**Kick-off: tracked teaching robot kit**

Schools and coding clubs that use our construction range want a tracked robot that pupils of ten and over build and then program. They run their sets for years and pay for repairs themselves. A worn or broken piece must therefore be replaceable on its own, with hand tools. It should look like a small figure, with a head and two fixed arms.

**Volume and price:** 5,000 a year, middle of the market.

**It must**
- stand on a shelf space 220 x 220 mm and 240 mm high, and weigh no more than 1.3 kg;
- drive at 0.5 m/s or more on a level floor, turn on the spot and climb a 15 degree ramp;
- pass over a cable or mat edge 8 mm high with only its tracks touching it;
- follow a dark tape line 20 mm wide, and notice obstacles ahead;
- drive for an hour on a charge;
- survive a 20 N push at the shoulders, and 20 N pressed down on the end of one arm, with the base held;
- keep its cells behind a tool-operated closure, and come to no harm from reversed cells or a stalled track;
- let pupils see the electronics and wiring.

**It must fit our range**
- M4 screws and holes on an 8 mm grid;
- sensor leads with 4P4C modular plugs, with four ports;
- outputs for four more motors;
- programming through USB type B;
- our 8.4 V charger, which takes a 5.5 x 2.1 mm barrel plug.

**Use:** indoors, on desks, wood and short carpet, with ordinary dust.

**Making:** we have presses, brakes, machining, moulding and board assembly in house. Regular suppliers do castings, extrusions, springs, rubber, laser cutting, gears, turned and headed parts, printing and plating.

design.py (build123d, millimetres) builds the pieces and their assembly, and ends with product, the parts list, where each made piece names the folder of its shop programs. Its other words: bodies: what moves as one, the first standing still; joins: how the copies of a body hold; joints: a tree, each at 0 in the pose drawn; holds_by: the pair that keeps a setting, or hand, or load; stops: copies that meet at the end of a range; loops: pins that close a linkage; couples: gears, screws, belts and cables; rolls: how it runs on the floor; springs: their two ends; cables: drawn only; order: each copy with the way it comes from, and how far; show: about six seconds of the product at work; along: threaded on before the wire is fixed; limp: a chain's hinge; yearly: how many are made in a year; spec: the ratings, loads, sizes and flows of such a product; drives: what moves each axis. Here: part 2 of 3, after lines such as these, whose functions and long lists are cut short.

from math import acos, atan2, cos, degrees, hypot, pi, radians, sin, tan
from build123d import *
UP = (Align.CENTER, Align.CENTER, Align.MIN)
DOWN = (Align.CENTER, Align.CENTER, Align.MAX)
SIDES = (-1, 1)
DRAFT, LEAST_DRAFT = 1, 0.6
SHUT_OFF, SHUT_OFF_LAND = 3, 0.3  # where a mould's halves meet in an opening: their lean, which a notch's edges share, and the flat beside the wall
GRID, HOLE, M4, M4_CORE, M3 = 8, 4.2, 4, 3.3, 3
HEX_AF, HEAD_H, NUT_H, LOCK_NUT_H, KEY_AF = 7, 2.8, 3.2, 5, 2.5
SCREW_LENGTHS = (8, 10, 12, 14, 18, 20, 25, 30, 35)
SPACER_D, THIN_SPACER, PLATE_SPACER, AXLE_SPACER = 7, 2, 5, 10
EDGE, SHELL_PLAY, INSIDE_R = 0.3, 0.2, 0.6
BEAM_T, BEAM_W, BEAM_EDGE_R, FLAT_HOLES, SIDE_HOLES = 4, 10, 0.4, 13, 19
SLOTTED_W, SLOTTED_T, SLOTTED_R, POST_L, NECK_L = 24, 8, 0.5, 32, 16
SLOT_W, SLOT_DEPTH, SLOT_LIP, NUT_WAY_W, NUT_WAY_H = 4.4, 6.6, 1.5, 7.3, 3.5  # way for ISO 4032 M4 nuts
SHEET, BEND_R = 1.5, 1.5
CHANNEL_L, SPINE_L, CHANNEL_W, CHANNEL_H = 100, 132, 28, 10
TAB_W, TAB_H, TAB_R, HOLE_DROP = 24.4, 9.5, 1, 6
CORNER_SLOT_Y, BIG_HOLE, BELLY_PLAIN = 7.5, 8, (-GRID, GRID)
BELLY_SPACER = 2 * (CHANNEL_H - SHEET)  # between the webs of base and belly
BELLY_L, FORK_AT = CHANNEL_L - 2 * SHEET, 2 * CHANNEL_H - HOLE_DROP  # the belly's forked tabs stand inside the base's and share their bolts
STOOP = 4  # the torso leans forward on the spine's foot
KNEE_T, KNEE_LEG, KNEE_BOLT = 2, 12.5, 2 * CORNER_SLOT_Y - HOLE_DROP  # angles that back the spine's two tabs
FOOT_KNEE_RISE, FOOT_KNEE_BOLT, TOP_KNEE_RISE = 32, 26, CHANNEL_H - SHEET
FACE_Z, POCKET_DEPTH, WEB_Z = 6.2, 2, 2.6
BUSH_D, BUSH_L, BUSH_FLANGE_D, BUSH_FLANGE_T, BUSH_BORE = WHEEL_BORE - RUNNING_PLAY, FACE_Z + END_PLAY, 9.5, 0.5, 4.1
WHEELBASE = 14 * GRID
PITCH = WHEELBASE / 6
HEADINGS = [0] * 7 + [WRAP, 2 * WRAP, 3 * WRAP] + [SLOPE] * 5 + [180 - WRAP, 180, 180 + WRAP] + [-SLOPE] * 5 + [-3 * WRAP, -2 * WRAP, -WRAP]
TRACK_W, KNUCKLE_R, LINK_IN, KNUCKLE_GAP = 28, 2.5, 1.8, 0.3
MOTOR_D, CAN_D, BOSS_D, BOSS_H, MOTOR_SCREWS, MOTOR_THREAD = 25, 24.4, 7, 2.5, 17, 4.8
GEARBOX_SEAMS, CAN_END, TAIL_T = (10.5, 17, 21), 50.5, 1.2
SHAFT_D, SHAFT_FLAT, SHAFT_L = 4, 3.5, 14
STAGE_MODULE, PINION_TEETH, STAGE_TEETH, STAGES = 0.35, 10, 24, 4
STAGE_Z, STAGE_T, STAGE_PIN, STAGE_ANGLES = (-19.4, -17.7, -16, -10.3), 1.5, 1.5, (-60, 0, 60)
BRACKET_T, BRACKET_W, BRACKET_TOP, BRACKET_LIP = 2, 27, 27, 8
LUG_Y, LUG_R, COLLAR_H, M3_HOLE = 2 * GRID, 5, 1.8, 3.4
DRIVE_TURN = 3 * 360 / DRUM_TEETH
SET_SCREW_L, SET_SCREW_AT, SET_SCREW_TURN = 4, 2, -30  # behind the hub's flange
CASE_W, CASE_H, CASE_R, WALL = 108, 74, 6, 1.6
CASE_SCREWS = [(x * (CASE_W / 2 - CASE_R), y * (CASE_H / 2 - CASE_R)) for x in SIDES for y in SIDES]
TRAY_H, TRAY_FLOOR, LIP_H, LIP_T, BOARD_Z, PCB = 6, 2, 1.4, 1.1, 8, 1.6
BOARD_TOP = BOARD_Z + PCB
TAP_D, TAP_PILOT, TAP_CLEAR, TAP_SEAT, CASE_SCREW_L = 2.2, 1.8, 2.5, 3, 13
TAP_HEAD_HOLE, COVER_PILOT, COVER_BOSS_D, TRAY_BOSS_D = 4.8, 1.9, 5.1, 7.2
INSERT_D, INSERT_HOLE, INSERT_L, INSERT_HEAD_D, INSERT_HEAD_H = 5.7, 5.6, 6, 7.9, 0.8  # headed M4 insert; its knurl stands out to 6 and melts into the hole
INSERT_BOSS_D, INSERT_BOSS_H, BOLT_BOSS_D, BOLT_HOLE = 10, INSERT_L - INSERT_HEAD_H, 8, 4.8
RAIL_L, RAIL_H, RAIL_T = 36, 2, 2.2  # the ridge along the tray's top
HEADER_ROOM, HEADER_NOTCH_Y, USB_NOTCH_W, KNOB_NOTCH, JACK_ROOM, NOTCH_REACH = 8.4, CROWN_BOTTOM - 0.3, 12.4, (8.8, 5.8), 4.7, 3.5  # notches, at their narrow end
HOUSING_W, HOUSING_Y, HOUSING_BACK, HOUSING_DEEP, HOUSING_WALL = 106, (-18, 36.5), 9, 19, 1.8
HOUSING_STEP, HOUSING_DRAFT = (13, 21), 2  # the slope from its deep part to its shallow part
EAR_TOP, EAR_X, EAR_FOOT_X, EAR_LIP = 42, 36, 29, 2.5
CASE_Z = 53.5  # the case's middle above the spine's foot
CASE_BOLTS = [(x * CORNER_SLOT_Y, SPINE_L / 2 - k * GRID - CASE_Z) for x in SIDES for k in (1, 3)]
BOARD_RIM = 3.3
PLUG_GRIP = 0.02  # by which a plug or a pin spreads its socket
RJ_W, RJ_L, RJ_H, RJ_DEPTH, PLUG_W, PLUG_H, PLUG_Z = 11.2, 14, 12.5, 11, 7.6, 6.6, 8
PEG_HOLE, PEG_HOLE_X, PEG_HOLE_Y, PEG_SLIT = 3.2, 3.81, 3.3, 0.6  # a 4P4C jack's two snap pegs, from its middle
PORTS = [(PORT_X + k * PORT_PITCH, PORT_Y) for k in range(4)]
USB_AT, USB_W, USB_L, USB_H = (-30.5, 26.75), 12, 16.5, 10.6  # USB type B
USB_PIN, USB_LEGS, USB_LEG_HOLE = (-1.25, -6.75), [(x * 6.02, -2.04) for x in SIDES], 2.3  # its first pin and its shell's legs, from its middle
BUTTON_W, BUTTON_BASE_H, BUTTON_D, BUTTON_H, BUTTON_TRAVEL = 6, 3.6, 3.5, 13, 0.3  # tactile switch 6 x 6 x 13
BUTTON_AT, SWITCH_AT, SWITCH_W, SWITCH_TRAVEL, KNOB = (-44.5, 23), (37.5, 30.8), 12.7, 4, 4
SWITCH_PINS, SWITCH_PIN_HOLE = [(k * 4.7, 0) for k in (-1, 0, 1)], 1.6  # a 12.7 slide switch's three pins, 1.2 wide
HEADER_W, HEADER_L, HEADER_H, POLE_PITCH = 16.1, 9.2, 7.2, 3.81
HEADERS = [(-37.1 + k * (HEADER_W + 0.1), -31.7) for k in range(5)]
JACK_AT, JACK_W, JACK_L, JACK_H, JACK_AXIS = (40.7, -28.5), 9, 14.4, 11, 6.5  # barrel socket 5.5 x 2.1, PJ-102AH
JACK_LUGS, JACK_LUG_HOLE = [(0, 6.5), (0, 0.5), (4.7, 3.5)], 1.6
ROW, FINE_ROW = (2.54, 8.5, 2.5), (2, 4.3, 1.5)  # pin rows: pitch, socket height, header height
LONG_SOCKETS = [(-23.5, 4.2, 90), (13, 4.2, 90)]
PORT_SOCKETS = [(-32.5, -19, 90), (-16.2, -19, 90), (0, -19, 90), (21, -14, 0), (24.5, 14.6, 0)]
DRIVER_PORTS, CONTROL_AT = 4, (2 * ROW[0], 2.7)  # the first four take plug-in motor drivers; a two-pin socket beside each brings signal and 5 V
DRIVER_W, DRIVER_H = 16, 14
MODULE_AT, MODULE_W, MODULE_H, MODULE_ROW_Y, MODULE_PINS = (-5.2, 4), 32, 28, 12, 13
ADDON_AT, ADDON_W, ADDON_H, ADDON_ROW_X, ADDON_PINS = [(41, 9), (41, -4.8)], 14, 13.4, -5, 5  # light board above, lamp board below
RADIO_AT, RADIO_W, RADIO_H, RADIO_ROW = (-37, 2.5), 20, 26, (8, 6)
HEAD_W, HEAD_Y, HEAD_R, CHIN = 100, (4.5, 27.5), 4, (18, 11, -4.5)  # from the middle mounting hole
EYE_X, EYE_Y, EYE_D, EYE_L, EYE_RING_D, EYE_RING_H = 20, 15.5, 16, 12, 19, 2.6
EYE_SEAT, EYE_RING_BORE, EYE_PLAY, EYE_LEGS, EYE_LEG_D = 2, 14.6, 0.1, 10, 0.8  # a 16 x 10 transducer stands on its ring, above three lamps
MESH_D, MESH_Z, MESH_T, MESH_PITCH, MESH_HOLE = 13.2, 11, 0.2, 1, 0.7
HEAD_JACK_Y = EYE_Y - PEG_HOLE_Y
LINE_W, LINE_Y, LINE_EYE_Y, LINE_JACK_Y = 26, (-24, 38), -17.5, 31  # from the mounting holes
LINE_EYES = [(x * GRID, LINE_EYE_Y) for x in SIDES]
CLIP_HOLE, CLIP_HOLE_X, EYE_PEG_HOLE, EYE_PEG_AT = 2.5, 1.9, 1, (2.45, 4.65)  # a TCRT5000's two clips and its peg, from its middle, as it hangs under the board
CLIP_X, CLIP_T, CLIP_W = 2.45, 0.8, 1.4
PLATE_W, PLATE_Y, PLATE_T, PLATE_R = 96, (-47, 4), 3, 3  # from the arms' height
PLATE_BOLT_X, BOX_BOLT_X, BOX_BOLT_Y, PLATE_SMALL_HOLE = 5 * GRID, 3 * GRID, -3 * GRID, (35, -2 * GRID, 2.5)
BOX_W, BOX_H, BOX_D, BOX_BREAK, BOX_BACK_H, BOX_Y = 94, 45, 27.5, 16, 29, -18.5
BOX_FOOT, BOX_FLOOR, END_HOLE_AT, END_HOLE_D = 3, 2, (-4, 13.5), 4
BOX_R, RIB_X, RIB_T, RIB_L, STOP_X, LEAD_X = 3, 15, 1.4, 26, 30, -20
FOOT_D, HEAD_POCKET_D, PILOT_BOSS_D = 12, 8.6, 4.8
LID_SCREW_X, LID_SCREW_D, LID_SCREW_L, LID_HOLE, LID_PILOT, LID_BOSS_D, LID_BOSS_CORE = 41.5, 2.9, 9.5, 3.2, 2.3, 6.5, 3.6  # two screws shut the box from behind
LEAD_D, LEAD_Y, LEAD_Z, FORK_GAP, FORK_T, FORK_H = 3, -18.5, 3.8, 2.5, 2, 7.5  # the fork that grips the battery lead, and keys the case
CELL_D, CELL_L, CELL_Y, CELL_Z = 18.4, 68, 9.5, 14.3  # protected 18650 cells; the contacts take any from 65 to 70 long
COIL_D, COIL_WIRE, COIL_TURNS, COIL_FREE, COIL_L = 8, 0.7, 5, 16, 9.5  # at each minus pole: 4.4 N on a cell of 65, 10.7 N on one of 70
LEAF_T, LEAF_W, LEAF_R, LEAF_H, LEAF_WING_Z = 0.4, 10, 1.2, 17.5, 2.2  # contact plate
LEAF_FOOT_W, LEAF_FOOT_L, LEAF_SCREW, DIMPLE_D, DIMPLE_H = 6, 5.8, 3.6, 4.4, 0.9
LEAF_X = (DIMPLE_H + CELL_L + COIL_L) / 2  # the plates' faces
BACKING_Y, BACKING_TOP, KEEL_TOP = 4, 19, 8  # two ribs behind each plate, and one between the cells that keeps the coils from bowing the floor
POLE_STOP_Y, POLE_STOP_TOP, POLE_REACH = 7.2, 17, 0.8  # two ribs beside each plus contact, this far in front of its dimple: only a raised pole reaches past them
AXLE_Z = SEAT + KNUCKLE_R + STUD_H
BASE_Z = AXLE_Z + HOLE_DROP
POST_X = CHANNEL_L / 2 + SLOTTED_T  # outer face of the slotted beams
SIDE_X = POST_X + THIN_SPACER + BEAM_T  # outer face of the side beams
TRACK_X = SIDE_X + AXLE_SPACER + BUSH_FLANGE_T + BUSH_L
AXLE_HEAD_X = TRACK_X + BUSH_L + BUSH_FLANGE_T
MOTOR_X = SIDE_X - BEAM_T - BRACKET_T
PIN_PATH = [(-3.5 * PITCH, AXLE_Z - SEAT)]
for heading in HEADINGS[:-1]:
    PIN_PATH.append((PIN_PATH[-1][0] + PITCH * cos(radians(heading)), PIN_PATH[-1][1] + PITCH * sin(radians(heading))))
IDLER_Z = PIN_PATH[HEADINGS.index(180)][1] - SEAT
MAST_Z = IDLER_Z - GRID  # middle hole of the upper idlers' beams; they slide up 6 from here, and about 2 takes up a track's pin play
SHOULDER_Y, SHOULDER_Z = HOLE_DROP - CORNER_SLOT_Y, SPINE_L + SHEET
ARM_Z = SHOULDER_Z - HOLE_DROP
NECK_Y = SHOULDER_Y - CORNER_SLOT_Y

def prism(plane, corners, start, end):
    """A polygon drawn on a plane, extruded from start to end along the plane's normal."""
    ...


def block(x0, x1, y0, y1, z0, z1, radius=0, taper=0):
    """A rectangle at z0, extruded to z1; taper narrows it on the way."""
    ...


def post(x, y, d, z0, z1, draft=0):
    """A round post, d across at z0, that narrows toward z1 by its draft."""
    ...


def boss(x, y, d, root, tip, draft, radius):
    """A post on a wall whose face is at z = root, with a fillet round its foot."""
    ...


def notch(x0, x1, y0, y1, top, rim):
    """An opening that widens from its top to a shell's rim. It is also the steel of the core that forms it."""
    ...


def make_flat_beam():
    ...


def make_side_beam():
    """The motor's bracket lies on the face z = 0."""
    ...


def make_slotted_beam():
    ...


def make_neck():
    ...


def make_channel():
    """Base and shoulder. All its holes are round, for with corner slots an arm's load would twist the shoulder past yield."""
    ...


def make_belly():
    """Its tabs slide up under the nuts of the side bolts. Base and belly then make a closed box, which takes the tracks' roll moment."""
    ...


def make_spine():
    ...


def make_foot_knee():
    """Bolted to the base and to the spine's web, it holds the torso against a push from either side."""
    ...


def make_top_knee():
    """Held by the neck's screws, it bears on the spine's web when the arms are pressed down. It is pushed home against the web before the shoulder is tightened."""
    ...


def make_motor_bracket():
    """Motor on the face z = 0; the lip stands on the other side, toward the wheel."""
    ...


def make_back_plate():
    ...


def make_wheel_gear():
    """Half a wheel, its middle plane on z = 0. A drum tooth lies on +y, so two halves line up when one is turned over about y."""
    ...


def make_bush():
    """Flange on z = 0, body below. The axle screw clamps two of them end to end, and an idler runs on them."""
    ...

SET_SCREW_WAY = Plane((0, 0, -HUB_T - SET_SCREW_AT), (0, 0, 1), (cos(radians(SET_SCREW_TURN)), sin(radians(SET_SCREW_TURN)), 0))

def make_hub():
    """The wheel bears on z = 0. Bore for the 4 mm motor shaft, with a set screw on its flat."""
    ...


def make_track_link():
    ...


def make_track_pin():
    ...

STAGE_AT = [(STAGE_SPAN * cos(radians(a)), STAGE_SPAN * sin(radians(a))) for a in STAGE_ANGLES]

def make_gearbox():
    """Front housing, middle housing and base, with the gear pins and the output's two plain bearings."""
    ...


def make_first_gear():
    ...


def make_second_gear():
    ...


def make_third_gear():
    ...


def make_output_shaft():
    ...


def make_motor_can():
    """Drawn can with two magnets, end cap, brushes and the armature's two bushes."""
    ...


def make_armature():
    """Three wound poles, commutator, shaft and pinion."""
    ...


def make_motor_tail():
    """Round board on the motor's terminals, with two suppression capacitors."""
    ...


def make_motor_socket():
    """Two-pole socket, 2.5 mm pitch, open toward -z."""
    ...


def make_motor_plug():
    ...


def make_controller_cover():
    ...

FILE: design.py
def tray_skin():
    x, y = CASE_W / 2, CASE_H / 2
    with BuildPart() as skin:
        add(block(-x, x, -y, y, TRAY_H, 0, CASE_R, DRAFT))
        fillet(skin.edges().group_by(Axis.Z)[0], 1)
        add(block(-RAIL_L / 2, RAIL_L / 2, y - WALL, y + RAIL_H, TRAY_H, TRAY_H - RAIL_T, INSIDE_R, 5 * DRAFT))
        for x, y in CASE_SCREWS:
            add(post(x, y, TAP_HEAD_HOLE, 0, TAP_SEAT), mode=Mode.SUBTRACT)
        for x, y in CASE_BOLTS:
            add(post(x, y, INSERT_HOLE, 0, INSERT_BOSS_H / 2), mode=Mode.SUBTRACT)
    return skin.part


def make_controller_tray():
    """The clear back shell: a lip locates the cover, four bosses carry the board, four take the inserts from inside."""
    x, y = CASE_W / 2 - WALL - SHELL_PLAY, CASE_H / 2 - WALL - SHELL_PLAY
    with BuildPart() as tray:
        add(tray_skin())
        add(block(-x, x, -y, y, TRAY_H, TRAY_H + LIP_H, CASE_R - WALL - SHELL_PLAY))
        with BuildPart(mode=Mode.SUBTRACT) as room:
            add(block(LIP_T - x, x - LIP_T, LIP_T - y, y - LIP_T, TRAY_H + LIP_H, TRAY_FLOOR, CASE_R / 2, DRAFT))
            fillet(room.edges().group_by(Axis.Z)[0], INSIDE_R)
        for x, y in CASE_SCREWS:
            add(post(x, y, TRAY_BOSS_D, TRAY_FLOOR, BOARD_Z, DRAFT))
            add(post(x, y, TAP_HEAD_HOLE, 0, TAP_SEAT), mode=Mode.SUBTRACT)
            add(post(x, y, TAP_CLEAR, 0, BOARD_Z), mode=Mode.SUBTRACT)
        for x, y in CASE_BOLTS:
            add(post(x, y, INSERT_BOSS_D, TRAY_FLOOR, INSERT_BOSS_H, DRAFT))
            add(post(x, y, INSERT_HOLE, 0, INSERT_BOSS_H), mode=Mode.SUBTRACT)
    return tray.part


def housing_body(inset):
    """The black housing without its ears: shallow at the top, deep where it meets the spine."""
    x, (y0, y1) = HOUSING_W / 2 - inset, HOUSING_Y
    back, deep = inset - HOUSING_BACK, inset - HOUSING_DEEP
    with BuildPart() as body:
        add(block(-x, x, y0 + inset, y1 - inset, 0, deep, CASE_R - inset, HOUSING_DRAFT))
        add(prism(Plane.YZ, [(HOUSING_STEP[1] - inset / 2, back), (HOUSING_STEP[0] - inset / 2, deep), (HOUSING_STEP[0], -CASE_H), (CASE_H, -CASE_H), (CASE_H, back)], -CASE_W, CASE_W), mode=Mode.SUBTRACT)
        fillet(body.edges().filter_by(Axis.X).filter_by(lambda e: HOUSING_STEP[0] - inset < e.center().Y < HOUSING_STEP[1] + inset + 1), 2 * WALL)
        fillet(body.edges().filter_by(lambda e: e.center().Z < 0.1 + back and min(e.center().Y - y0, y1 - e.center().Y, x - abs(e.center().X)) < CASE_R
                                      and not e.bounding_box().max.Z > back + 0.1), HOUSING_WALL + INSIDE_R - inset)
    return body.part


def housing_skin():
    x, top = HOUSING_W / 2 + 0.3, HOUSING_Y[1]
    with BuildPart() as skin:
        add(housing_body(0))
        for side in SIDES:
            with BuildSketch() as ear:
                Polygon(*[(side * u, v) for u, v in ((EAR_FOOT_X - 3, top - 3), (x, top - 12), (x, EAR_TOP), (EAR_X, EAR_TOP))[::side]], align=None)
                fillet(ear.vertices().group_by(Axis.Y)[-1], CASE_R)
            extrude(amount=-HOUSING_BACK, taper=1.5)
            add(block(side * (EAR_X + 1), side * (x - 3.5), top, EAR_TOP - 1.8, -HOUSING_BACK, -2, 1.5, DRAFT), mode=Mode.SUBTRACT)  # cored from behind
    return skin.part


def make_controller_housing():
    floor = HOUSING_WALL - HOUSING_DEEP
    with BuildPart() as housing:
        add(housing_skin())
        add(housing_body(HOUSING_WALL), mode=Mode.SUBTRACT)
        for side in SIDES:  # the ears' lips reach over the case
            add(block(side * (EAR_X + 0.5), side * (HOUSING_W / 2 - 5), CASE_H / 2 + 0.3, EAR_TOP - 0.3, 0, EAR_LIP, 1.5, 20))
        for x, y in CASE_BOLTS:  # bosses, the lower ones joined to the wall
            if y < 0:
                add(block(x - 3.2, x + 3.2, HOUSING_Y[0] + 1, y, floor - EDGE, -0.5, taper=LEAST_DRAFT))
            add(boss(x, y, BOLT_BOSS_D, floor, 0, LEAST_DRAFT, HOUSING_WALL / 2))
            add(post(x, y, BOLT_HOLE, 0, -HOUSING_DEEP, LEAST_DRAFT), mode=Mode.SUBTRACT)
    return housing.part


# ---------------------------------------------------------------- boards (bare) and the bought parts on them


def main_board_outline():
    with BuildSketch() as outline:
        RectangleRounded(2 * (CASE_SCREWS[-1][0] + BOARD_RIM), 2 * (CASE_SCREWS[-1][1] + BOARD_RIM), BOARD_RIM)
        with Locations(*CASE_SCREWS):
            Circle(TAP_CLEAR / 2, mode=Mode.SUBTRACT)
        with Locations(*[(x, y + PEG_HOLE_Y) for x, y in PORTS]), GridLocations(2 * PEG_HOLE_X, 0, 2, 1):
            Circle(PEG_HOLE / 2, mode=Mode.SUBTRACT)
    return outline.sketch


def head_board_outline():
    x, (low, high), (wide, narrow, chin) = HEAD_W / 2, HEAD_Y, CHIN
    half = [(narrow, chin), (wide, low), (x, low), (x, high)]
    with BuildSketch() as outline:
        Polygon(*half, *[(-u, v) for u, v in half[::-1]], align=None)
        fillet(outline.vertices(), HEAD_R)
        with GridLocations(GRID, 0, 3, 1):
            Circle(HOLE / 2, mode=Mode.SUBTRACT)
        with Locations((0, HEAD_JACK_Y + PEG_HOLE_Y)), GridLocations(2 * PEG_HOLE_X, 0, 2, 1):
            Circle(PEG_HOLE / 2, mode=Mode.SUBTRACT)
    return outline.sketch


def line_board_outline():
    with BuildSketch() as outline:
        with Locations((0, sum(LINE_Y) / 2)):
            RectangleRounded(LINE_W, LINE_Y[1] - LINE_Y[0], 3)
        with GridLocations(2 * GRID, 0, 2, 1):
            Circle(HOLE / 2, mode=Mode.SUBTRACT)
        with Locations((0, LINE_JACK_Y + PEG_HOLE_Y)), GridLocations(2 * PEG_HOLE_X, 0, 2, 1):
            Circle(PEG_HOLE / 2, mode=Mode.SUBTRACT)
        with Locations(*LINE_EYES):
            with GridLocations(2 * CLIP_HOLE_X, 0, 2, 1):
                Circle(CLIP_HOLE / 2, mode=Mode.SUBTRACT)
            with Locations(EYE_PEG_AT):
                Circle(EYE_PEG_HOLE / 2, mode=Mode.SUBTRACT)
    return outline.sketch


def module_outline(width, height):
    with BuildSketch() as outline:
        RectangleRounded(width, height, 1.5)
    return outline.sketch


def board(outline):
    with BuildPart() as plate:
        extrude(outline, PCB)
    return plate.part


def make_main_board():
    with BuildPart() as plate:
        add(board(main_board_outline()))
        for at, legs, d in ((USB_AT, USB_LEGS, USB_LEG_HOLE), (JACK_AT, JACK_LUGS, JACK_LUG_HOLE), (SWITCH_AT, SWITCH_PINS, SWITCH_PIN_HOLE)):
            with Locations(at), Locations(*legs):
                Hole(d / 2)
    return plate.part


def make_head_board():
    return board(head_board_outline())


def make_line_board():
    return board(line_board_outline())


def make_processor_board():
    return board(module_outline(MODULE_W, MODULE_H))


def make_lamp_board():
    return board(module_outline(ADDON_W, ADDON_H))


def make_light_board():
    return board(module_outline(ADDON_W, ADDON_H))


def make_driver_board():
    return board(module_outline(DRIVER_W, DRIVER_H))


def make_pin_socket(pins, row):
    pitch, height, _ = row
    with BuildPart() as socket:
        Box(pins * pitch, pitch, height, align=UP)
        with Locations((0, 0, height)), GridLocations(pitch, 0, pins, 1):
            Box(pitch / 4, pitch / 4, 0.8 * height, align=DOWN, mode=Mode.SUBTRACT)
            Box(pitch / 2, pitch / 2, 0.5, align=DOWN, mode=Mode.SUBTRACT)
    return socket.part


def make_pin_header(pins, row):
    """Hangs under a board, from z = 0."""
    pitch, socket, height = row
    with BuildPart() as header:
        Box(pins * pitch, pitch, height, align=DOWN)
        with GridLocations(pitch, 0, pins, 1):
            Box(pitch / 4, pitch / 4 + 2 * PLUG_GRIP, height + 0.7 * socket, align=DOWN)
    return header.part


def make_radio_module():
    with BuildPart() as radio:
        extrude(module_outline(RADIO_W, RADIO_H), PCB)
        add(block(-4, 1, -11.5, -7.5, PCB, PCB + 0.9))
        with Locations(Location((*RADIO_ROW, 0), (0, 0, 90))):
            add(make_pin_header(4, FINE_ROW))
    return radio.part


def make_radio_connector():
    with BuildPart() as connector:
        Box(10.5, 15, 6, align=UP)
        add(block(-5.25, 2.5, -6.6, 6.6, 0.9, 5.1), mode=Mode.SUBTRACT)
    return connector.part


def rj_body():
    """The plug enters from +y; its latch catches in the pocket under its way."""
    mouth, floor = RJ_L / 2, PLUG_Z - PLUG_H / 2
    with BuildPart() as jack:
        Box(RJ_W, RJ_L, RJ_H, align=UP)
        add(block(-PLUG_W / 2 - 0.05, PLUG_W / 2 + 0.05, mouth - RJ_DEPTH, mouth, floor - 0.05, floor + PLUG_H + 0.05), mode=Mode.SUBTRACT)
        add(block(-2, 2, mouth - RJ_DEPTH, mouth, floor - 1.9, floor), mode=Mode.SUBTRACT)
        add(block(-2, 2, mouth - RJ_DEPTH, mouth - 1.5, floor - 2.6, floor), mode=Mode.SUBTRACT)
    return jack.part


def pegged_jack(seat):
    """A jack with two split pegs under the plane of its board."""
    with BuildPart() as jack:
        add(rj_body())
        with BuildSketch(seat), Locations((0, PEG_HOLE_Y)), GridLocations(2 * PEG_HOLE_X, 0, 2, 1):
            Circle(PEG_HOLE / 2 - 0.05)
            Rectangle(PEG_HOLE, PEG_SLIT, mode=Mode.SUBTRACT)
        extrude(amount=-PCB)
    return jack.part


def make_rj_jack():
    return pegged_jack(Plane.XY)


def make_upright_jack():
    """The same jack for a board at its back."""
    return pegged_jack(Plane((0, -RJ_L / 2, RJ_H / 2), (1, 0, 0), (0, 1, 0)))


def make_rj_plug():
    """Drawn as it sits in the jack."""
    mouth, floor = RJ_L / 2, PLUG_Z - PLUG_H / 2
    nose = mouth - RJ_DEPTH
    latch = [(nose, floor), (nose, floor - 1.8), (mouth - 4, floor - 1.8), (mouth - 1.55, floor - 2.4), (mouth - 1.55, floor - 1.8),
             (mouth + 3, floor - 1.8), (mouth + 3, floor - 1.1), (nose + 1.2, floor - 1.1), (nose + 1.2, floor)]
    with BuildPart() as plug:
        add(block(-PLUG_W / 2, PLUG_W / 2, nose, mouth + 1.4, floor, floor + PLUG_H))
        add(prism(Plane.YZ, latch, -1.6, 1.6))
    return plug.part


def make_usb_socket():
    with BuildPart() as socket:
        Box(USB_W, USB_L, USB_H, align=UP)
        add(prism(Plane.XZ, [(-4.2, 1.4), (4.2, 1.4), (4.2, 7.6), (2.7, 9.2), (-2.7, 9.2), (-4.2, 7.6)], -USB_L / 2, 1), mode=Mode.SUBTRACT)
        add(block(-2.8, 2.8, -1, USB_L / 2 - 0.5, 3.7, 6.9))
        with Locations(*USB_LEGS):
            Box(0.4, USB_LEG_HOLE - 0.4, 2 * PCB)
    return socket.part


def make_switch_body():
    with BuildPart() as body:
        Box(SWITCH_W, 6.6, 6.6, align=UP)
        add(block(-(KNOB + SWITCH_TRAVEL) / 2, (KNOB + SWITCH_TRAVEL) / 2, -2, 3.3, 1.25, 5.35), mode=Mode.SUBTRACT)
        add(block(-5.6, 5.6, -2, 0, 1.25, 5.35), mode=Mode.SUBTRACT)
    return body.part


def make_switch_knob():
    with BuildPart() as knob:
        add(block(-KNOB / 2, KNOB / 2, -1, 9, 1.3, 5.3))
        add(block(-3.4, 3.4, -1.95, -0.05, 1.3, 5.3))
    return knob.part


def make_button_body():
    with BuildPart() as body:
        Box(BUTTON_W, BUTTON_W, BUTTON_BASE_H, align=UP)
        add([post(0, 0, BUTTON_D + 0.1, 2, BUTTON_BASE_H), post(0, 0, BUTTON_D + 1.1, 2 - BUTTON_TRAVEL, 3)], mode=Mode.SUBTRACT)
    return body.part


def make_button_plunger():
    with BuildPart() as plunger:
        add([post(0, 0, BUTTON_D, 2, BUTTON_H), post(0, 0, BUTTON_D + 1, 2, 3)])
        fillet(plunger.edges().group_by(Axis.Z)[-1], EDGE)
    return plunger.part


def make_motor_header():
    """Four poles, open toward -y."""
    with BuildPart() as header:
        Box(HEADER_W, HEADER_L, HEADER_H, align=UP)
        add(block(-7.3, 7.3, -HEADER_L / 2, 2.4, 0.9, HEADER_H - 0.9), mode=Mode.SUBTRACT)
    return header.part


def make_screw_plug():
    """Drawn as it sits in its header; the wires enter from -y."""
    mouth = -HEADER_L / 2
    with BuildPart() as plug:
        add(block(-7.3 - PLUG_GRIP, 7.3 + PLUG_GRIP, mouth, 2.4, 0.9, HEADER_H - 0.9))
        for x in SIDES:  # two blocks of two poles, side by side
            add(block(0, x * 8, mouth - 8, mouth, 0, 11.2, 0.4))
            add(block(x * POLE_PITCH - 0.9, x * POLE_PITCH + 0.9, mouth, mouth + 4.2, HEADER_H, HEADER_H + 1.4))
        with Locations((0, mouth - 4, 11.2)), GridLocations(POLE_PITCH, 0, 4, 1):
            Cylinder(1.25, 4, align=DOWN, mode=Mode.SUBTRACT)  # a lip keeps each clamp screw captive
            with Locations((0, 0, -0.6)):
                Cylinder(1.45, 3.4, align=DOWN, mode=Mode.SUBTRACT)
        with Locations((0, mouth - 6, 4)), GridLocations(POLE_PITCH, 0, 4, 1):
            Box(2.6, 4, 3, mode=Mode.SUBTRACT)
    return plug.part


def make_clamp_screw():
    with BuildPart() as screw:
        Cylinder(1.45, 3.4, align=UP)
        add(block(-1.5, 1.5, -0.25, 0.25, 2.7, 3.4), mode=Mode.SUBTRACT)
    return screw.part


def make_barrel_socket():
    """Open toward -y."""
    with BuildPart() as socket:
        Box(JACK_W, JACK_L, JACK_H, align=UP)
        with BuildSketch(Plane.XZ.offset(JACK_L / 2)):
            with Locations((0, JACK_AXIS)):
                Circle(2.75)
                Circle(1.05, mode=Mode.SUBTRACT)
        extrude(amount=-9.5, mode=Mode.SUBTRACT)
        with Locations(*JACK_LUGS):
            Box(1, 1, 2 * PCB)
    return socket.part


def make_barrel_plug():
    """Angled plug: the barrel points to +z, the lead leaves toward -x."""
    with BuildPart() as plug:
        Cylinder(5, 12, align=DOWN)
        add(block(-8, 5, -4.5, 4.5, -4, -12.5, 2))
        with Locations((0, 0, -3)):
            Torus(5, 0.25, mode=Mode.SUBTRACT)
        Cylinder(2.75 + PLUG_GRIP, 11, align=UP)
        Cylinder(1.05, 11, align=UP, mode=Mode.SUBTRACT)
    return plug.part


def make_transducer():
    """16 x 10 open ultrasonic transducer: can with a rolled rim, cone and two legs, which reach the board at z = 0."""
    r, bore, floor = EYE_D / 2, MESH_D / 2, EYE_L - 4
    with BuildPart() as can:
        with BuildSketch(Plane.XZ):
            Polygon((0, EYE_SEAT), (r, EYE_SEAT), (r, EYE_L - 0.5), (r - 0.5, EYE_L), (bore, EYE_L), (bore, floor), (1, floor), (3.5, floor + 2), (0, floor + 0.8), align=None)
        revolve(axis=Axis.Z)
        with GridLocations(EYE_LEGS, 0, 2, 1):
            Cylinder(EYE_LEG_D / 2, EYE_SEAT, align=UP)
    return can.part


def make_transducer_mesh():
    count = int(MESH_D / MESH_PITCH)
    with BuildPart() as mesh:
        with BuildSketch(Plane.XY.offset(MESH_Z)):
            Circle(MESH_D / 2)
            with Locations(*[place for place in GridLocations(MESH_PITCH, MESH_PITCH, count, count).local_locations if place.position.length < MESH_D / 2 - MESH_HOLE]):
                Rectangle(MESH_HOLE, MESH_HOLE, mode=Mode.SUBTRACT)
        extrude(amount=MESH_T)
    return mesh.part


def make_eye_ring():
    """A clear ring, shut in between board and transducer, that spreads the light of the lamps inside it."""
    with BuildPart() as ring:
        Cylinder(EYE_RING_D / 2, EYE_RING_H, align=UP)
        fillet(ring.edges().group_by(Axis.Z)[-1], 0.7)
        Hole(EYE_RING_BORE / 2)
        add(post(0, 0, EYE_D + EYE_PLAY, EYE_SEAT, EYE_RING_H), mode=Mode.SUBTRACT)
    return ring.part


def make_line_eye():
    """TCRT5000 reflective sensor, looking toward -z; its clips and its peg stand in the board."""
    with BuildPart() as eye:
        Box(5.8, 10.2, 7, align=DOWN)
        for y in SIDES:
            add(post(0, y * 2.3, 3.2, -7, -6.4), mode=Mode.SUBTRACT)
        with BuildSketch():
            with GridLocations(2 * CLIP_X, 0, 2, 1):
                Rectangle(CLIP_T, CLIP_W)
            with Locations(EYE_PEG_AT):
                Circle(EYE_PEG_HOLE / 2 - 0.1)
        extrude(amount=PCB)
    return eye.part


# ---------------------------------------------------------------- battery box


def box_body(inset):
    x, y, top = BOX_W / 2 - inset, BOX_H / 2 - inset, BOX_D - inset
    lean = BOX_BREAK * tan(radians(DRAFT))
    half = [(y, 0), (y - lean, BOX_BREAK - inset / 3), (BOX_BACK_H / 2 - inset / 2, top)]
    with BuildPart() as body:
        with BuildSketch(Plane.YZ) as section:
            Polygon(*half, *[(-u, v) for u, v in half[::-1]], align=None)
            fillet(section.vertices().filter_by(lambda v: v.Y > 0), BOX_R - inset)
        extrude(amount=BOX_W, both=True)
        add(block(-x, x, -BOX_H, BOX_H, 0, BOX_D + 1, taper=DRAFT), mode=Mode.INTERSECT)
        fillet(body.edges().filter_by(lambda e: e.center().Z > 0 and abs(e.center().X) > x - 1), WALL + INSIDE_R / 2 - inset)
    return body.part


def end_hole(side, reach):
    with BuildPart() as hole:
        with BuildSketch(Plane.YZ.offset(side * (BOX_W / 2 - WALL - 0.5))):
            with Locations(END_HOLE_AT):
                Circle(END_HOLE_D / 2)
        extrude(amount=side * reach)
    return hole.part


def fork_notch():
    """Takes the lead's fork."""
    half, outer = FORK_GAP / 2 + FORK_T + SHELL_PLAY, BOX_H / 2 + SHUT_OFF_LAND
    return notch(LEAD_X - half, LEAD_X + half, -outer, NOTCH_REACH - outer, FORK_H + 2 * SHELL_PLAY, 0)

def make_battery_case():
    with BuildPart() as case:
        add(box_body(0))
        add(box_body(WALL), mode=Mode.SUBTRACT)
        for x in SIDES:  # ribs that keep the cells down
            add(block(x * RIB_X - RIB_T / 2, x * RIB_X + RIB_T / 2, -RIB_L / 2, RIB_L / 2, BOX_D - 1, CELL_Z + CELL_D / 2 + 0.1))
            for y in SIDES:  # stops for the tray
                add(block(x * STOP_X - RIB_T / 2, x * STOP_X + RIB_T / 2, y * (BOX_H / 2 - WALL - RIB_T), y * (BOX_H / 2 - 1), BOX_BREAK + 2, BOX_FLOOR, taper=LEAST_DRAFT) & box_body(0.8))
        add([end_hole(x, 2 * WALL) for x in SIDES], mode=Mode.SUBTRACT)
        add([post(x * LID_SCREW_X, 0, LID_HOLE, BOX_D - WALL, BOX_D) for x in SIDES], mode=Mode.SUBTRACT)
        add(fork_notch(), mode=Mode.SUBTRACT)
    return case.part


BOX_TRAY_X, BOX_TRAY_Y = BOX_W / 2 - WALL - SHELL_PLAY, BOX_H / 2 - WALL - SHELL_PLAY


def boss_core(side):
    """Hollows a lid screw's boss from below, up to a floor under its pilot hole."""
    return post(side * LID_SCREW_X, 0, LID_BOSS_CORE, 0, BOX_D - 2 * WALL - LID_SCREW_L, LEAST_DRAFT)


def head_pocket(side):
    """Sinks a bolt's head into the floor, clear of the cell above it."""
    return post(side * BOX_BOLT_X, BOX_BOLT_Y - BOX_Y, HEAD_POCKET_D, BOX_FLOOR, 0, DRAFT)


def make_battery_tray():
    """Floor, feet, cell saddles, ribs behind the contacts, ribs that keep a reversed cell off the plus contacts, and two screw bosses. The lead's fork stands in the case's notch, and stops a case that is turned round."""
    x, y, fork, roof = BOX_TRAY_X, BOX_TRAY_Y, FORK_GAP / 2 + FORK_T, BOX_D - WALL
    with BuildPart() as tray:
        add(block(-x, x, -y, y, 0, BOX_FLOOR, 1))
        add(block(LEAD_X - fork, LEAD_X + fork, -BOX_H / 2, LEAD_Y, 0, BOX_FLOOR))
        add(block(-LID_SCREW_X, LID_SCREW_X, -RIB_T / 2, RIB_T / 2, BOX_FLOOR, KEEL_TOP, taper=LEAST_DRAFT))
        for side in SIDES:
            add(block(side * RIB_X - RIB_T / 2, side * RIB_X + RIB_T / 2, 1 - y, y - 1, BOX_FLOOR, CELL_Z - 3, taper=LEAST_DRAFT))
            add(block(LEAD_X + side * FORK_GAP / 2, LEAD_X + side * fork, -BOX_H / 2, LEAD_Y, BOX_FLOOR, FORK_H, taper=DRAFT))
            for rib in (k * CELL_Y + j * BACKING_Y for k in SIDES for j in SIDES):
                add(block(side * (LEAF_X + LEAF_T), side * (x - SHELL_PLAY), rib - WALL / 2, rib + WALL / 2, BOX_FLOOR, BACKING_TOP, taper=LEAST_DRAFT))
            add(block(side * LID_SCREW_X - RIB_T / 2, side * LID_SCREW_X + RIB_T / 2, BACKING_Y - CELL_Y, CELL_Y - BACKING_Y, BOX_FLOOR, BACKING_TOP, taper=LEAST_DRAFT))
            for rib in (side * CELL_Y + j * POLE_STOP_Y for j in SIDES):  # a reversed cell's flat end stops on these
                add(block(side * (LEAF_X - DIMPLE_H - POLE_REACH), side * (x - SHELL_PLAY), rib - RIB_T / 2, rib + RIB_T / 2, BOX_FLOOR, POLE_STOP_TOP, taper=LEAST_DRAFT))
            add(post(side * LID_SCREW_X, 0, LID_BOSS_D, BOX_FLOOR, roof, LEAST_DRAFT))
            add([post(side * LID_SCREW_X, 0, LID_PILOT, roof, roof - LID_SCREW_L, LEAST_DRAFT), boss_core(side), head_pocket(side)], mode=Mode.SUBTRACT)
            for u, v, outer, hole in [(BOX_BOLT_X, BOX_BOLT_Y - BOX_Y, FOOT_D, HOLE + SHELL_PLAY)] + [(LEAF_X + LEAF_SCREW, k * CELL_Y, PILOT_BOSS_D, TAP_PILOT) for k in SIDES]:
                add(post(side * u, v, outer, 0, -BOX_FOOT, DRAFT))
                add(post(side * u, v, hole, -BOX_FOOT, BOX_FLOOR, LEAST_DRAFT), mode=Mode.SUBTRACT)
        with BuildSketch(Plane.YZ):
            with Locations((-CELL_Y, CELL_Z), (CELL_Y, CELL_Z)):
                Circle(CELL_D / 2)
        extrude(amount=RIB_X + RIB_T, both=True, mode=Mode.SUBTRACT)
    return tray.part


def make_cell_contact():
    """A plate with its face on x = 0 and its foot toward +x. The dimple meets a cell's plus pole, or centres a coil."""
    with BuildPart() as leaf:
        with BuildSketch(Plane.XZ):
            with BuildLine():
                FilletPolyline((LEAF_FOOT_L, LEAF_T / 2), (LEAF_T / 2, LEAF_T / 2), (LEAF_T / 2, LEAF_H), radius=LEAF_R + LEAF_T / 2)
            trace(line_width=LEAF_T)
        extrude(amount=LEAF_FOOT_W / 2, both=True)
        with BuildSketch(Plane.YZ), Locations((0, (LEAF_WING_Z + LEAF_H) / 2)):
            RectangleRounded(LEAF_W, LEAF_H - LEAF_WING_Z, LEAF_R)
        extrude(amount=LEAF_T)
        for x, mode in ((0, Mode.ADD), (LEAF_T, Mode.SUBTRACT)):
            with BuildSketch(Plane.YZ.offset(x)), Locations((0, CELL_Z - BOX_FLOOR)):
                Circle(DIMPLE_D / 2 + DIMPLE_H)
            extrude(amount=-DIMPLE_H, taper=45, mode=mode)
        add(post(LEAF_SCREW, 0, TAP_CLEAR, 0, LEAF_T), mode=Mode.SUBTRACT)
    return leaf.part


def make_cell_spring():
    with BuildPart() as coil:
        Cylinder(COIL_D / 2, COIL_L, align=UP)
        Hole(COIL_D / 2 - COIL_WIRE)
    return coil.part


def make_cell():
    with BuildPart() as cell:
        Cylinder(CELL_D / 2, CELL_L - 1.2, align=UP)
        chamfer(cell.edges().filter_by(GeomType.CIRCLE), 0.4)
        Cylinder(3.3, CELL_L, align=UP)
    return cell.part


# ---------------------------------------------------------------- fasteners


def hexagon(height):
    """A 7 mm hexagon with chamfered corners."""
    r = HEX_AF / 2
    with BuildPart() as body:
        with BuildSketch(Plane.XZ):
            Polygon((0, 0), (r - 0.2, 0), (r + 0.45, 0.38), (r + 0.45, height - 0.38), (r - 0.2, height), (0, height), align=None)
        revolve(axis=Axis.Z)
        with BuildSketch():
            RegularPolygon(r, 6, major_radius=False)
        extrude(amount=height, mode=Mode.INTERSECT)
    return body.part


def make_screw(length):
    """The kit's M4 screw: a hexagon head with a socket in it."""
    with BuildPart() as screw:
        Cylinder(M4 / 2, length, align=DOWN)
        chamfer(screw.edges().group_by(Axis.Z)[0], 0.45)
        add(hexagon(HEAD_H))
        with BuildSketch(Plane.XY.offset(HEAD_H)):
            RegularPolygon(KEY_AF / 2, 6, major_radius=False)
        extrude(amount=-2, mode=Mode.SUBTRACT)
    return screw.part


def make_nut():
    with BuildPart() as nut:
        add(hexagon(NUT_H))
        Hole(M4 / 2)
    return nut.part


def make_square_nut():
    """Inside a channel, where no spanner has room, the wall beside it stops it from turning."""
    with BuildPart() as nut:
        Box(HEX_AF, HEX_AF, NUT_H, align=UP)
        chamfer(nut.edges().filter_by(Plane.XY), EDGE)
        Hole(M4 / 2)
    return nut.part


def make_lock_nut():
    with BuildPart() as nut:
        add(hexagon(NUT_H))
        add(post(0, 0, 6.6, NUT_H, LOCK_NUT_H, 15))
        Hole(M4 / 2)
    return nut.part


def make_pan_screw(d, length, head_d, head_h):
    with BuildPart() as screw:
        Cylinder(head_d / 2, head_h, align=UP)
        fillet(screw.edges().group_by(Axis.Z)[-1], head_h / 2)
        Cylinder(d / 2, length, align=DOWN)
        chamfer(screw.edges().group_by(Axis.Z)[0], d / 8)
        with Locations((0, 0, head_h)), PolarLocations(0, 2, angular_range=180):
            Box(head_d / 2, d / 5, head_h / 2, align=DOWN, mode=Mode.SUBTRACT)
    return screw.part


def make_set_screw():
    with BuildPart() as screw:
        Cylinder(M3 / 2, SET_SCREW_L, align=DOWN)
        chamfer(screw.edges().group_by(Axis.Z)[0], 0.35)
        with BuildSketch():
            RegularPolygon(0.75, 6, major_radius=False)
        extrude(amount=-1.5, mode=Mode.SUBTRACT)
    return screw.part


def make_spacer(length):
    with BuildPart() as spacer:
        Cylinder(SPACER_D / 2, length, align=UP)
        Hole(HOLE / 2)
    return spacer.part


def make_insert():
    """Its head lies on the boss inside the tray, so the screw draws it tighter."""
    with BuildPart() as insert:
        Cylinder(INSERT_D / 2, INSERT_L, align=UP)
        chamfer(insert.edges().group_by(Axis.Z)[0], EDGE / 2)
        add(post(0, 0, INSERT_HEAD_D, INSERT_BOSS_H, INSERT_L))
        Hole(M4 / 2)
    return insert.part


# ---------------------------------------------------------------- where everything stands; side -1 is the robot's right

FLIP = Rot(180, 0, 0)
TORSO = Pos(0, CORNER_SLOT_Y - HOLE_DROP, BASE_Z) * Rot(STOOP, 0, 0)


def outward(side, x, y, z):
    """A place on one side, its z pointing away from the middle and its y up."""
    return Location(Plane((side * x, y, z), (0, side, 0), (side, 0, 0)))


def facing(way, y, z):
    """A place on the torso's middle plane, its z pointing forward (-1) or rearward (1) and its y up."""
    return TORSO * Location(Plane((0, y, z), (-way, 0, 0), (0, way, 0)))


def meshed(turn, wheel_at, pinion_at):
    """The angle at which a gearbox pinion meshes with a wheel that stands at turn."""
    line = degrees(atan2(pinion_at[1] - wheel_at[1], pinion_at[0] - wheel_at[0]))
    return line + 180 - (180 - (line - turn) * STAGE_TEETH) / PINION_TEETH


MOTORS = [outward(side, MOTOR_X, side * WHEELBASE / 2, AXLE_Z) for side in SIDES]
DRIVE_WHEELS = [motor * Pos(0, 0, TRACK_X - MOTOR_X) * Rot(0, 0, 180 - DRIVE_TURN) for motor in MOTORS]
HUBS = [wheel * Pos(0, 0, -FACE_Z) for wheel in DRIVE_WHEELS]
IDLERS = [outward(side, TRACK_X, -side * WHEELBASE / 2, AXLE_Z) * Rot(0, 0, 180) for side in SIDES] + [outward(side, TRACK_X, 0, IDLER_Z) for side in SIDES]
HALVES = (Location(), Rot(0, 180, 0))
TRAIN_AT, TRAIN_TURN = [(0, 0), *STAGE_AT, (0, 0)], [180 - DRIVE_TURN + SET_SCREW_TURN]  # armature, three stepped gears, output
for k in range(STAGES, 0, -1):
    TRAIN_TURN.insert(0, meshed(TRAIN_TURN[0], TRAIN_AT[k], TRAIN_AT[k - 1]))
TRAIN = [Pos(*at, z) * Rot(0, 0, turn) for at, z, turn in zip(TRAIN_AT, (0, *STAGE_Z[:3], 0), TRAIN_TURN)]
MOTOR_SOCKETS = [motor * Pos(0, 7, -CAN_END - TAIL_T) for motor in MOTORS]
SHOULDER = TORSO * Pos(0, SHOULDER_Y, SHOULDER_Z)
HEAD = facing(1, NECK_Y - SLOTTED_T / 2 - PCB, SHOULDER_Z + NECK_L - GRID / 2)
EYES = [HEAD * Pos(x * EYE_X, EYE_Y) * FLIP for x in SIDES]
LINE = Pos(0, -CORNER_SLOT_Y, BASE_Z - 2 * CHANNEL_H - PCB)
UPRIGHT = Pos(0, RJ_H / 2, PCB + RJ_L / 2) * Rot(90, 0, 0)
CASE = facing(-1, -HOUSING_DEEP, CASE_Z)
MAIN = CASE * Pos(0, 0, BOARD_TOP)
PROCESSOR = MAIN * Pos(*MODULE_AT, sum(FINE_ROW[1:]))
ADDONS = [MAIN * Pos(*at, sum(ROW[1:])) for at in ADDON_AT]
RADIO = MAIN * Pos(*RADIO_AT, sum(FINE_ROW[1:]))
SENSOR_JACKS = [HEAD * Pos(0, HEAD_JACK_Y) * UPRIGHT, LINE * Pos(0, LINE_JACK_Y) * UPRIGHT]
RJ_PLUGS = [MAIN * Pos(*PORTS[3]), MAIN * Pos(*PORTS[2]), *SENSOR_JACKS]
SCREW_PLUG = MAIN * Pos(*HEADERS[-1])
BARREL_PLUG = MAIN * Pos(JACK_AT[0], JACK_AT[1] - JACK_L / 2 - 1.5, JACK_AXIS) * Rot(-90, 0, 0) * Rot(0, 0, -90)
CONTROL_SOCKETS = [Pos(x, y) * Rot(0, 0, turn) * Pos(*CONTROL_AT) for x, y, turn in PORT_SOCKETS[:DRIVER_PORTS]]
DRIVERS = [MAIN * Pos(x, y, sum(ROW[1:])) * Rot(0, 0, turn) for x, y, turn in PORT_SOCKETS[:DRIVER_PORTS]]
POLES = [(k - 1.5) * POLE_PITCH for k in range(4)]
PLATE = facing(1, SHOULDER_Y + CHANNEL_W / 2 + PLATE_SPACER, ARM_Z)
BOX = PLATE * Pos(0, BOX_Y, PLATE_T + BOX_FOOT)
CONTACTS = [BOX * Pos(x * LEAF_X, y * CELL_Y, BOX_FLOOR) * Rot(0, 0, 90 - 90 * x) for x in SIDES for y in SIDES]
COILS = [BOX * Pos(-y * LEAF_X, y * CELL_Y, CELL_Z) * Rot(0, 90 * y, 0) for y in SIDES]
PAIRS = [(side, y * GRID) for side in SIDES for y in SIDES]

# Bolts with nuts: place of the head's bearing face, and the grip
FOOT_BOLTS = [(Pos(x * GRID, CORNER_SLOT_Y, BASE_Z - SHEET) * FLIP, 2 * SHEET) for x in SIDES]
TOP_BOLTS = [(SHOULDER * Pos(x * GRID, CORNER_SLOT_Y), 2 * SHEET) for x in SIDES]
SIDE_BOLTS = [(outward(side, SIDE_X, y, AXLE_Z), SIDE_X - BELLY_L / 2 + SHEET) for side, y in PAIRS]
MAST_BOLTS = [(outward(side, POST_X + BEAM_T, 0, MAST_Z - k * GRID), BEAM_T + SLOT_LIP) for side in SIDES for k in (6, 5)]
ARM_BOLTS = [(SHOULDER * outward(side, CHANNEL_L / 2 + BEAM_T, y, -HOLE_DROP), BEAM_T + SHEET) for side, y in PAIRS]
BELLY_BOLTS = [(Pos(x * GRID, -CORNER_SLOT_Y, BASE_Z + KNEE_T), KNEE_T + 2 * CHANNEL_H + PCB) for x in SIDES]
KNEE_BOLTS = [(facing(-1, -KNEE_T, FOOT_KNEE_BOLT) * Pos(x * GRID, 0), KNEE_T + SHEET) for x in SIDES]
HEAD_BOLTS = [(HEAD * Pos(x * GRID, 0) * FLIP, PCB + SLOTTED_T) for x in SIDES]
PLATE_BOLTS = [(PLATE * Pos(x * PLATE_BOLT_X, 0, PLATE_T), PLATE_T + PLATE_SPACER + SHEET) for x in SIDES]
BOX_BOLTS = [(BOX * Pos(x * BOX_BOLT_X, BOX_BOLT_Y - BOX_Y), BOX_FOOT + PLATE_T) for x in SIDES]

if __name__ == "__main__":
    screw = {length: make_screw(length) for length in SCREW_LENGTHS}
    nut, lock_nut, thin_spacer, axle_spacer, plate_spacer = make_nut(), make_lock_nut(), make_spacer(THIN_SPACER), make_spacer(AXLE_SPACER), make_spacer(PLATE_SPACER)
    square_nut, belly_spacer = make_square_nut(), make_spacer(BELLY_SPACER)
    tray, flat, side_beam, slotted, bracket = make_channel(), make_flat_beam(), make_side_beam(), make_slotted_beam(), make_motor_bracket()
    wheel_gear, bush, hub, link, pin = make_wheel_gear(), make_bush(), make_hub(), make_track_link(), make_track_pin()
    gearbox, can, armature, tail, motor_socket, motor_plug = make_gearbox(), make_motor_can(), make_armature(), make_motor_tail(), make_motor_socket(), make_motor_plug()
    first_gear, second_gear, third_gear, output = make_first_gear(), make_second_gear(), make_third_gear(), make_output_shaft()
    jack, upright_jack, rj_plug, header, clamp_screw, insert = make_rj_jack(), make_upright_jack(), make_rj_plug(), make_motor_header(), make_clamp_screw(), make_insert()
    long_socket, port_socket, addon_socket, module_socket = make_pin_socket(8, ROW), make_pin_socket(6, ROW), make_pin_socket(ADDON_PINS, ROW), make_pin_socket(MODULE_PINS, FINE_ROW)
    addon_header, module_header = make_pin_header(ADDON_PINS, ROW), make_pin_header(MODULE_PINS, FINE_ROW)
    transducer, mesh, eye_ring, line_eye, contact, cell = make_transducer(), make_transducer_mesh(), make_eye_ring(), make_line_eye(), make_cell_contact(), make_cell()
    control_socket, coil = make_pin_socket(2, ROW), make_cell_spring()
    driver_board, driver_header, control_header = make_driver_board(), make_pin_header(6, ROW), make_pin_header(2, ROW)
    motor_screw, set_screw, lid_screw = make_pan_screw(M3, 6, 5.6, 2.4), make_set_screw(), make_pan_screw(LID_SCREW_D, LID_SCREW_L, 5.6, 2.4)
    case_screw, contact_screw = make_pan_screw(TAP_D, CASE_SCREW_L, 4.2, 1.8), make_pan_screw(TAP_D, 5, 4.2, 1.8)
    nuts = lambda bolts, kind, turn=0: [place * Pos(0, 0, -grip) * FLIP * Rot(0, 0, turn) * kind for place, grip in bolts]
    heads = lambda bolts, length: [place * screw[length] for place, _ in bolts]
    assembly = Compound(children=[
        Pos(0, 0, BASE_Z) * tray,  # Channel-1
        SHOULDER * tray,  # Channel-2
        Pos(0, 0, BASE_Z - 2 * CHANNEL_H) * FLIP * make_belly(),  # Belly-1
        facing(-1, 0, SPINE_L / 2) * Rot(0, 0, 90) * make_spine(),  # Spine-1
        Pos(TORSO.position) * make_foot_knee(),  # Foot knee-1
        TORSO * Pos(0, 0, SPINE_L) * Rot(0, 180, 0) * make_top_knee(),  # Top knee-1
        *[Pos(side * (POST_X - SLOTTED_T / 2), 0, AXLE_Z - GRID / 2) * Rot(0, 0, 90 * side) * slotted for side in SIDES],  # Slotted beam
        *[outward(side, SIDE_X - BEAM_T, 0, AXLE_Z) * side_beam for side in SIDES],  # Side beam
        *[outward(side, POST_X, 0, MAST_Z) * Rot(0, 0, 90) * flat for side in SIDES],  # Flat beam
        *[SHOULDER * outward(side, CHANNEL_L / 2, -5 * GRID, -HOLE_DROP) * flat for side in SIDES],  # Flat beam
        TORSO * Pos(0, NECK_Y, SHOULDER_Z) * make_neck(),  # Neck-1
        *[motor * bracket for motor in MOTORS],  # Motor bracket
        *[motor * gearbox for motor in MOTORS],  # Gearbox
        *[motor * can for motor in MOTORS],  # Motor can
        *[motor * tail for motor in MOTORS],  # Motor tail
        *[place * motor_socket for place in MOTOR_SOCKETS],  # Motor socket
        *[place * motor_plug for place in MOTOR_SOCKETS],  # Motor plug
        *[motor * TRAIN[0] * armature for motor in MOTORS],  # Armature
        *[motor * TRAIN[1] * first_gear for motor in MOTORS],  # First gear
        *[motor * TRAIN[2] * second_gear for motor in MOTORS],  # Second gear
        *[motor * TRAIN[3] * third_gear for motor in MOTORS],  # Third gear
        *[motor * TRAIN[4] * output for motor in MOTORS],  # Output shaft
        *[motor * Pos(0, y * MOTOR_SCREWS / 2, BRACKET_T) * motor_screw for motor in MOTORS for y in SIDES],  # Motor screw
        *[place * hub for place in HUBS],  # Hub
        *[place * Location(SET_SCREW_WAY) * Pos(0, 0, SHAFT_FLAT - SHAFT_D / 2 + SET_SCREW_L) * set_screw for place in HUBS],  # Set screw
        *[wheel * half * wheel_gear for wheel in DRIVE_WHEELS + IDLERS for half in HALVES],  # Wheel gear
        *[wheel * half * Pos(0, 0, BUSH_L) * bush for wheel in IDLERS for half in HALVES],  # Bush
        *[Pos(side * TRACK_X, y, z) * Rot(turn, 0, 0) * Pos(0, PITCH / 2) * link for side in SIDES for (y, z), turn in zip(PIN_PATH, HEADINGS)],  # Track link
        *[outward(side, TRACK_X + TRACK_W / 2, y, z) * pin for side in SIDES for y, z in PIN_PATH],  # Track pin
        *[wheel * Pos(0, 0, SIDE_X - TRACK_X) * axle_spacer for wheel in IDLERS],  # Axle spacer
        *[outward(side, POST_X, y, AXLE_Z) * thin_spacer for side, y in PAIRS],  # Thin spacer
        *[outward(side, POST_X + BEAM_T, 0, IDLER_Z) * thin_spacer for side in SIDES],  # Thin spacer
        *[PLATE * Pos(x * PLATE_BOLT_X, 0, -PLATE_SPACER) * plate_spacer for x in SIDES],  # Plate spacer
        *[place * Pos(0, 0, -KNEE_T - SHEET - BELLY_SPACER) * belly_spacer for place, _ in BELLY_BOLTS],  # Belly spacer
        *heads(FOOT_BOLTS + TOP_BOLTS, 8),  # Screw M4x8
        *[motor * Pos(x * LUG_Y, 0, SIDE_X - MOTOR_X) * screw[8] for motor in MOTORS for x in SIDES],  # Screw M4x8
        *heads(KNEE_BOLTS, 8),  # Screw M4x8
        *heads(MAST_BOLTS + ARM_BOLTS, 10),  # Screw M4x10
        *[SHOULDER * Pos(x * GRID, -CORNER_SLOT_Y, -SHEET - KNEE_T) * FLIP * screw[12] for x in SIDES],  # Screw M4x12
        *heads(HEAD_BOLTS + PLATE_BOLTS + BOX_BOLTS, 14),  # Screw M4x14
        *[wheel * Pos(0, y * GRID, FACE_Z) * screw[18] for wheel in DRIVE_WHEELS for y in SIDES],  # Screw M4x18
        *heads(SIDE_BOLTS, 20),  # Screw M4x20
        *heads(BELLY_BOLTS, 30),  # Screw M4x30
        *[CASE * Pos(x, y, -HOUSING_DEEP - SHEET) * FLIP * screw[25] for x, y in CASE_BOLTS],  # Screw M4x25
        *[wheel * Pos(0, 0, AXLE_HEAD_X - TRACK_X) * screw[35] for wheel in IDLERS],  # Screw M4x35
        *nuts(FOOT_BOLTS + TOP_BOLTS + SIDE_BOLTS + ARM_BOLTS + PLATE_BOLTS + KNEE_BOLTS, square_nut),  # Square nut
        *nuts(MAST_BOLTS, nut, 90),  # Nut
        *nuts(HEAD_BOLTS + BOX_BOLTS, nut),  # Nut
        *[wheel * Pos(0, 0, x - TRACK_X) * FLIP * lock_nut for wheel, x in zip(IDLERS, [SIDE_X - BEAM_T] * 2 + [POST_X] * 2)],  # Lock nut
        *nuts(BELLY_BOLTS, lock_nut),  # Lock nut
        HEAD * make_head_board(),  # Head board-1
        *[eye * transducer for eye in EYES],  # Transducer
        *[eye * mesh for eye in EYES],  # Transducer mesh
        *[eye * eye_ring for eye in EYES],  # Eye ring
        LINE * make_line_board(),  # Line board-1
        *[LINE * Pos(*at) * line_eye for at in LINE_EYES],  # Line eye
        *[place * upright_jack for place in SENSOR_JACKS],  # Upright jack
        *[place * rj_plug for place in RJ_PLUGS],  # Sensor plug
        CASE * make_controller_housing(),  # Controller housing-1
        CASE * make_controller_tray(),  # Controller tray-1
        CASE * make_controller_cover(),  # Controller cover-1
        *[CASE * Pos(x, y) * insert for x, y in CASE_BOLTS],  # Insert
        *[CASE * Pos(x, y, TAP_SEAT) * FLIP * case_screw for x, y in CASE_SCREWS],  # Case screw
        CASE * Pos(0, 0, BOARD_Z) * make_main_board(),  # Main board-1
        *[MAIN * Pos(*at) * jack for at in PORTS],  # Port jack
        MAIN * Pos(*USB_AT) * make_usb_socket(),  # USB socket-1
        MAIN * Pos(*SWITCH_AT) * make_switch_body(),  # Switch body-1
        MAIN * Pos(SWITCH_AT[0] - SWITCH_TRAVEL / 2, SWITCH_AT[1]) * make_switch_knob(),  # Switch knob-1
        MAIN * Pos(*BUTTON_AT) * make_button_body(),  # Button body-1
        MAIN * Pos(*BUTTON_AT) * make_button_plunger(),  # Button plunger-1
        *[MAIN * Pos(*at) * header for at in HEADERS],  # Motor header
        SCREW_PLUG * make_screw_plug(),  # Screw plug-1
        *[SCREW_PLUG * Pos(x, -HEADER_L / 2 - 4, 7.2) * Rot(0, 0, 60) * clamp_screw for x in POLES],  # Clamp screw
        MAIN * Pos(*JACK_AT) * make_barrel_socket(),  # Barrel socket-1
        BARREL_PLUG * make_barrel_plug(),  # Barrel plug-1
        *[MAIN * Pos(x, y) * Rot(0, 0, turn) * long_socket for x, y, turn in LONG_SOCKETS],  # Long socket
        *[MAIN * Pos(x, y) * Rot(0, 0, turn) * port_socket for x, y, turn in PORT_SOCKETS],  # Port socket
        *[MAIN * place * control_socket for place in CONTROL_SOCKETS],  # Control socket
        *[MAIN * Pos(x + ADDON_ROW_X, y) * Rot(0, 0, 90) * addon_socket for x, y in ADDON_AT],  # Add-on socket
        *[MAIN * Pos(*MODULE_AT) * Pos(0, y * MODULE_ROW_Y) * module_socket for y in SIDES],  # Module socket
        MAIN * Pos(*RADIO_AT) * Pos(*RADIO_ROW) * Rot(0, 0, 90) * make_pin_socket(4, FINE_ROW),  # Radio socket-1
        PROCESSOR * make_processor_board(),  # Processor board-1
        *[PROCESSOR * Pos(0, y * MODULE_ROW_Y) * module_header for y in SIDES],  # Module header
        ADDONS[0] * make_light_board(),  # Light board-1
        ADDONS[1] * make_lamp_board(),  # Lamp board-1
        *[place * Pos(ADDON_ROW_X, 0) * Rot(0, 0, 90) * addon_header for place in ADDONS],  # Add-on header
        *[place * driver_board for place in DRIVERS],  # Driver board
        *[place * driver_header for place in DRIVERS],  # Driver header
        *[place * Pos(*CONTROL_AT) * control_header for place in DRIVERS],  # Control header
        RADIO * make_radio_module(),  # Radio module-1
        RADIO * Pos(-3, 1.5, PCB) * make_radio_connector(),  # Radio connector-1
        PLATE * make_back_plate(),  # Back plate-1
        BOX * make_battery_tray(),  # Battery tray-1
        BOX * make_battery_case(),  # Battery case-1
        *[place * contact for place in CONTACTS],  # Cell contact
        *[place * Pos(LEAF_SCREW, 0, LEAF_T) * contact_screw for place in CONTACTS],  # Contact screw
        *[place * coil for place in COILS],  # Cell spring
        *[place * Pos(0, 0, COIL_L) * cell for place in COILS],  # Cell
        *[BOX * Pos(x * LID_SCREW_X, 0, BOX_D) * lid_screw for x in SIDES],  # Lid screw
    ])


# ---------------------------------------------------------------- product


def copies(piece, first, last=None):
    """Names of the copies from first to last; with one number."""
    return [f"{piece}-{k}" for k in (range(first, last + 1) if last else range(1, first + 1))]


def point(place, x=0, y=0, z=0):
    return [round(v, 3) for v in (place * Pos(x, y, z)).position]


def way(place, x, y, z):
    return [round(v, 5) for v in ((place * Pos(x, y, z)).position - place.position).normalized()]


def put(names, towards, travel=40):
    return {"put": [names] if isinstance(names, str) else names, "from": towards, "travel": travel}


def steer(names, *moves):
    """Copies that come in round a corner; moves are (direction, length), from their place outward."""
    return {"put": names, "path": [[round(v * length, 3) for v in towards] for towards, length in moves]}


def made(piece, material, finish, **more):
    return {piece: {"folder": piece.lower().replace(" ", "_"), "material": material, "finish": finish, **more}}


def bought(piece, name, material, finish, grams, **more):
    return {piece: {"bought": name, "material": material, "finish": finish, "grams": grams, **more}}


def thread(d, pitch, start, end, male=False):
    return {"male": male, "d": d, "pitch": pitch, "from": start, "to": end}


def lead(d, finish, *stations):
    """A cable on the frame through stations: (place, point) or (place, point, direction)."""
    return {"d": d, "finish": finish, "through": [["frame", point(place, *at), *[way(place, *along) for along in rest]] for place, at, *rest in stations]}

def motor_pair(motor, poles, slack):
    """The black and the white wire from two poles of the screw plug to a motor's plug."""
    return [lead(1.5, finish, (SCREW_PLUG, (POLES[pole], -HEADER_L / 2 - 4.5, 4), (0, -1, 0)), *[(Pos(1.1 * k, 0, 0.7 * k), at) for at in slack],
                 (MOTOR_SOCKETS[motor], (1.25 * k, 0, -8.5), (0, 0, 1))) for pole, k, finish in zip(poles, (-0.7, 0.7), ("black plastic", "white plastic"))]


ANODISED, ORANGE, BLACK, RED = "#e2640f anodised aluminium", "#fa5a14 plastic", "black plastic", "#b3263a plastic"
PORT_ORANGE, CREAM, BOARD_BLACK = "#f58a2e plastic", "#e9e4cc plastic", "#17181a plastic"
GEARMOTOR = "gear motor 25 mm with spur gearbox 33:1, 6 V, 188 rpm, stall 0.28 N m at 2.2 A"
